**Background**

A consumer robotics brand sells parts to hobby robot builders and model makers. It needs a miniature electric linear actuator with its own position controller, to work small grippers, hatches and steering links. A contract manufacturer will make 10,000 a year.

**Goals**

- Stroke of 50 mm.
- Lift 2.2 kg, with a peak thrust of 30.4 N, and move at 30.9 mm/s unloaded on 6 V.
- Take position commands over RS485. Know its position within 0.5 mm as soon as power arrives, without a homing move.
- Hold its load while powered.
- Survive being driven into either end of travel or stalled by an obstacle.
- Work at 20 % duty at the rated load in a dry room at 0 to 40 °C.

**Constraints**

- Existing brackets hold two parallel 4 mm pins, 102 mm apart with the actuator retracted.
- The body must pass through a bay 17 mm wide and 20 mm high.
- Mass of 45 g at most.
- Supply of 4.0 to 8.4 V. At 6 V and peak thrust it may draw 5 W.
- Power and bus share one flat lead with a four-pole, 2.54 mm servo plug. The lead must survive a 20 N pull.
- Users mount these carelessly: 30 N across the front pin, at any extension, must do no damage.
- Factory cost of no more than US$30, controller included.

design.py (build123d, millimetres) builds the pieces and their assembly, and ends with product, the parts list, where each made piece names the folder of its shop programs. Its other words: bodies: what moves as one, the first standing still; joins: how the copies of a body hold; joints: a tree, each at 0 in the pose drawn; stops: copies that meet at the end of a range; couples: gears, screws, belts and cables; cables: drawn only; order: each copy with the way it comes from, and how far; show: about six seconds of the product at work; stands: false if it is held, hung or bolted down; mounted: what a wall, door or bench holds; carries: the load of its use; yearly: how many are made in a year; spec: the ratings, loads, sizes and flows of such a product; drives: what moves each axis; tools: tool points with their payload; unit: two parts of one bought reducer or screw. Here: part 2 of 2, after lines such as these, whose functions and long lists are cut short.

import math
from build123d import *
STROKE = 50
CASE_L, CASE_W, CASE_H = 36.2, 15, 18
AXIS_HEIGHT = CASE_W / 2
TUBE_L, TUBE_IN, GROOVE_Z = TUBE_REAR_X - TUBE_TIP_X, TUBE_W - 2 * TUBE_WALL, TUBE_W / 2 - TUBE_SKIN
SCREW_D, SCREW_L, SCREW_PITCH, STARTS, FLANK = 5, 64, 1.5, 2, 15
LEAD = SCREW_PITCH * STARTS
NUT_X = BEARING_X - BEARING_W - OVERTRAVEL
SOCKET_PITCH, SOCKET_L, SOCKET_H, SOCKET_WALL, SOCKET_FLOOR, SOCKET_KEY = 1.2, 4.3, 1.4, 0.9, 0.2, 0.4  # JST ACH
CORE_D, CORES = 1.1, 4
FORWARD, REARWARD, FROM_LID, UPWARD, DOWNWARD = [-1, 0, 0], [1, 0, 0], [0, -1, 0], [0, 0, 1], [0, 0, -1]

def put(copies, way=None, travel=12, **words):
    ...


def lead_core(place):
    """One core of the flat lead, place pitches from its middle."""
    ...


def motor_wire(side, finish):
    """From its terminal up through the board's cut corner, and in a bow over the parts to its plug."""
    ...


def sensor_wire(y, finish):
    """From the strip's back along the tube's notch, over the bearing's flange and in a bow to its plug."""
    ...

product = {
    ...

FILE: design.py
    # Supply: 4.0 to 8.4 V, 0.95 A at most, from the host, which fuses it, through the plug and two cores of the lead to J1 on the control board.
    # 3.3 V, 70 mA: from regulator U4, for controller U1, transceiver U3, the thermistor and the sensor.
    # Motor: H-bridge U2 (4 A, limited to 0.88 A by R6), from J2 through the motor plug and two wires to its terminals. There is no brake.
    # Overload: U1 reads the motor's current at R6 and the can's temperature at RT1, and after 1 s at the limit or at 70 C caps the position loop at 0.19 A, which still holds the load.
    # Position sensor: 3.3 V, wiper and ground by three wires and the sensor plug to J3, and through a filter to the ADC; R5 shows an open wiper, which stops the motor.
    # Bus: RS485 A and B by the lead's other two cores to U3. There is no stop button: a stop command or a silent bus halts the rod and holds it.
    "cables": [
        *[lead_core(k - (CORES - 1) / 2) for k in range(CORES)],
        motor_wire(1, "red plastic"),
        motor_wire(-1, "black plastic"),
        *[sensor_wire(k * SOCKET_PITCH, f"{colour} plastic") for k, colour in ((1, "red"), (0, "yellow"), (-1, "black"))],
    ],
    # Motor and sensor come with their wires and plugs. The lead, with the grommet on it, is soldered to the board's upper face.
    # Screw, slideway and guide are greased. Both plugs are pressed in from above on the bench, and the wired drive goes into the shell in one move.
    "order": [
        {"group": "controller", "steps": [put("Control board-1"), put(["Motor socket-1", "Sensor socket-1"], UPWARD), put("Grommet-1", REARWARD)]},
        {"group": "power unit", "steps": [
            put(["Motor stator-1", "Motor end cap-1", "Motor rotor-1", "Gearbox frame-1", "Gear train-1", "Output shaft-1"]),
            put("Insulating film-1", UPWARD), put("@controller", UPWARD), put("Motor plug-1", UPWARD, 2)]},
        {"group": "spindle", "steps": [put(["Bearing inner ring-1", "Bearing outer ring-1"]), put("Lead screw-1", FORWARD)]},
        {"group": "ram", "steps": [
            put("Wiper-1"), put("Drive nut-1", DOWNWARD), put("Rod-1", FORWARD), put("Front eye-1", FORWARD),
            put("@spindle", REARWARD, SCREW_L, lead=LEAD, at=[NUT_X, 0, AXIS_HEIGHT])]},
        {"group": "drive", "steps": [
            put("Guide tube-1"), put("Front guide-1", FORWARD), put(["Sensor strip-1", "Resistive track-1", "Resistive track-2"], REARWARD, TUBE_L),
            put("@ram", REARWARD, 75), put("@power unit", REARWARD, 4), put("Sensor plug-1", UPWARD, 2)]},
        put("Housing shell-1"),
        *[put(part, FROM_LID, 20) for part in ("@drive", "Housing lid-1", [f"Case screw-{k}" for k in (1, 2, 3, 4)])],
        put("Servo plug-1", REARWARD),  # it comes crimped on the lead
    ],
    "show": [{"move": {"rod": STROKE}, "seconds": 2}, {"move": {"rod": 20}, "seconds": 1.3}, {"move": {"rod": 35}, "seconds": 1}, {"move": {"rod": 0}, "seconds": 1.7}],
    "carries": [{"on": ["Front eye-1"], "newtons": 30.4, "way": REARWARD}],
    "stands": False,
    "mounted": ["Housing shell-1"],  # a pin through the eye of shell and lid
    "spec": {
        "size": [None, CASE_W, CASE_H], "grams": 40, "volts": 6, "watts": 5,
        "loads": [{"on": "Front eye-1", "newtons": 30.4, "way": FORWARD}, {"on": "Front eye-1", "newtons": 30, "way": DOWNWARD},
                  {"joint": "rod", "newtons": 34}, {"joint": "screw", "newton_metres": 0.04}],
    },
}
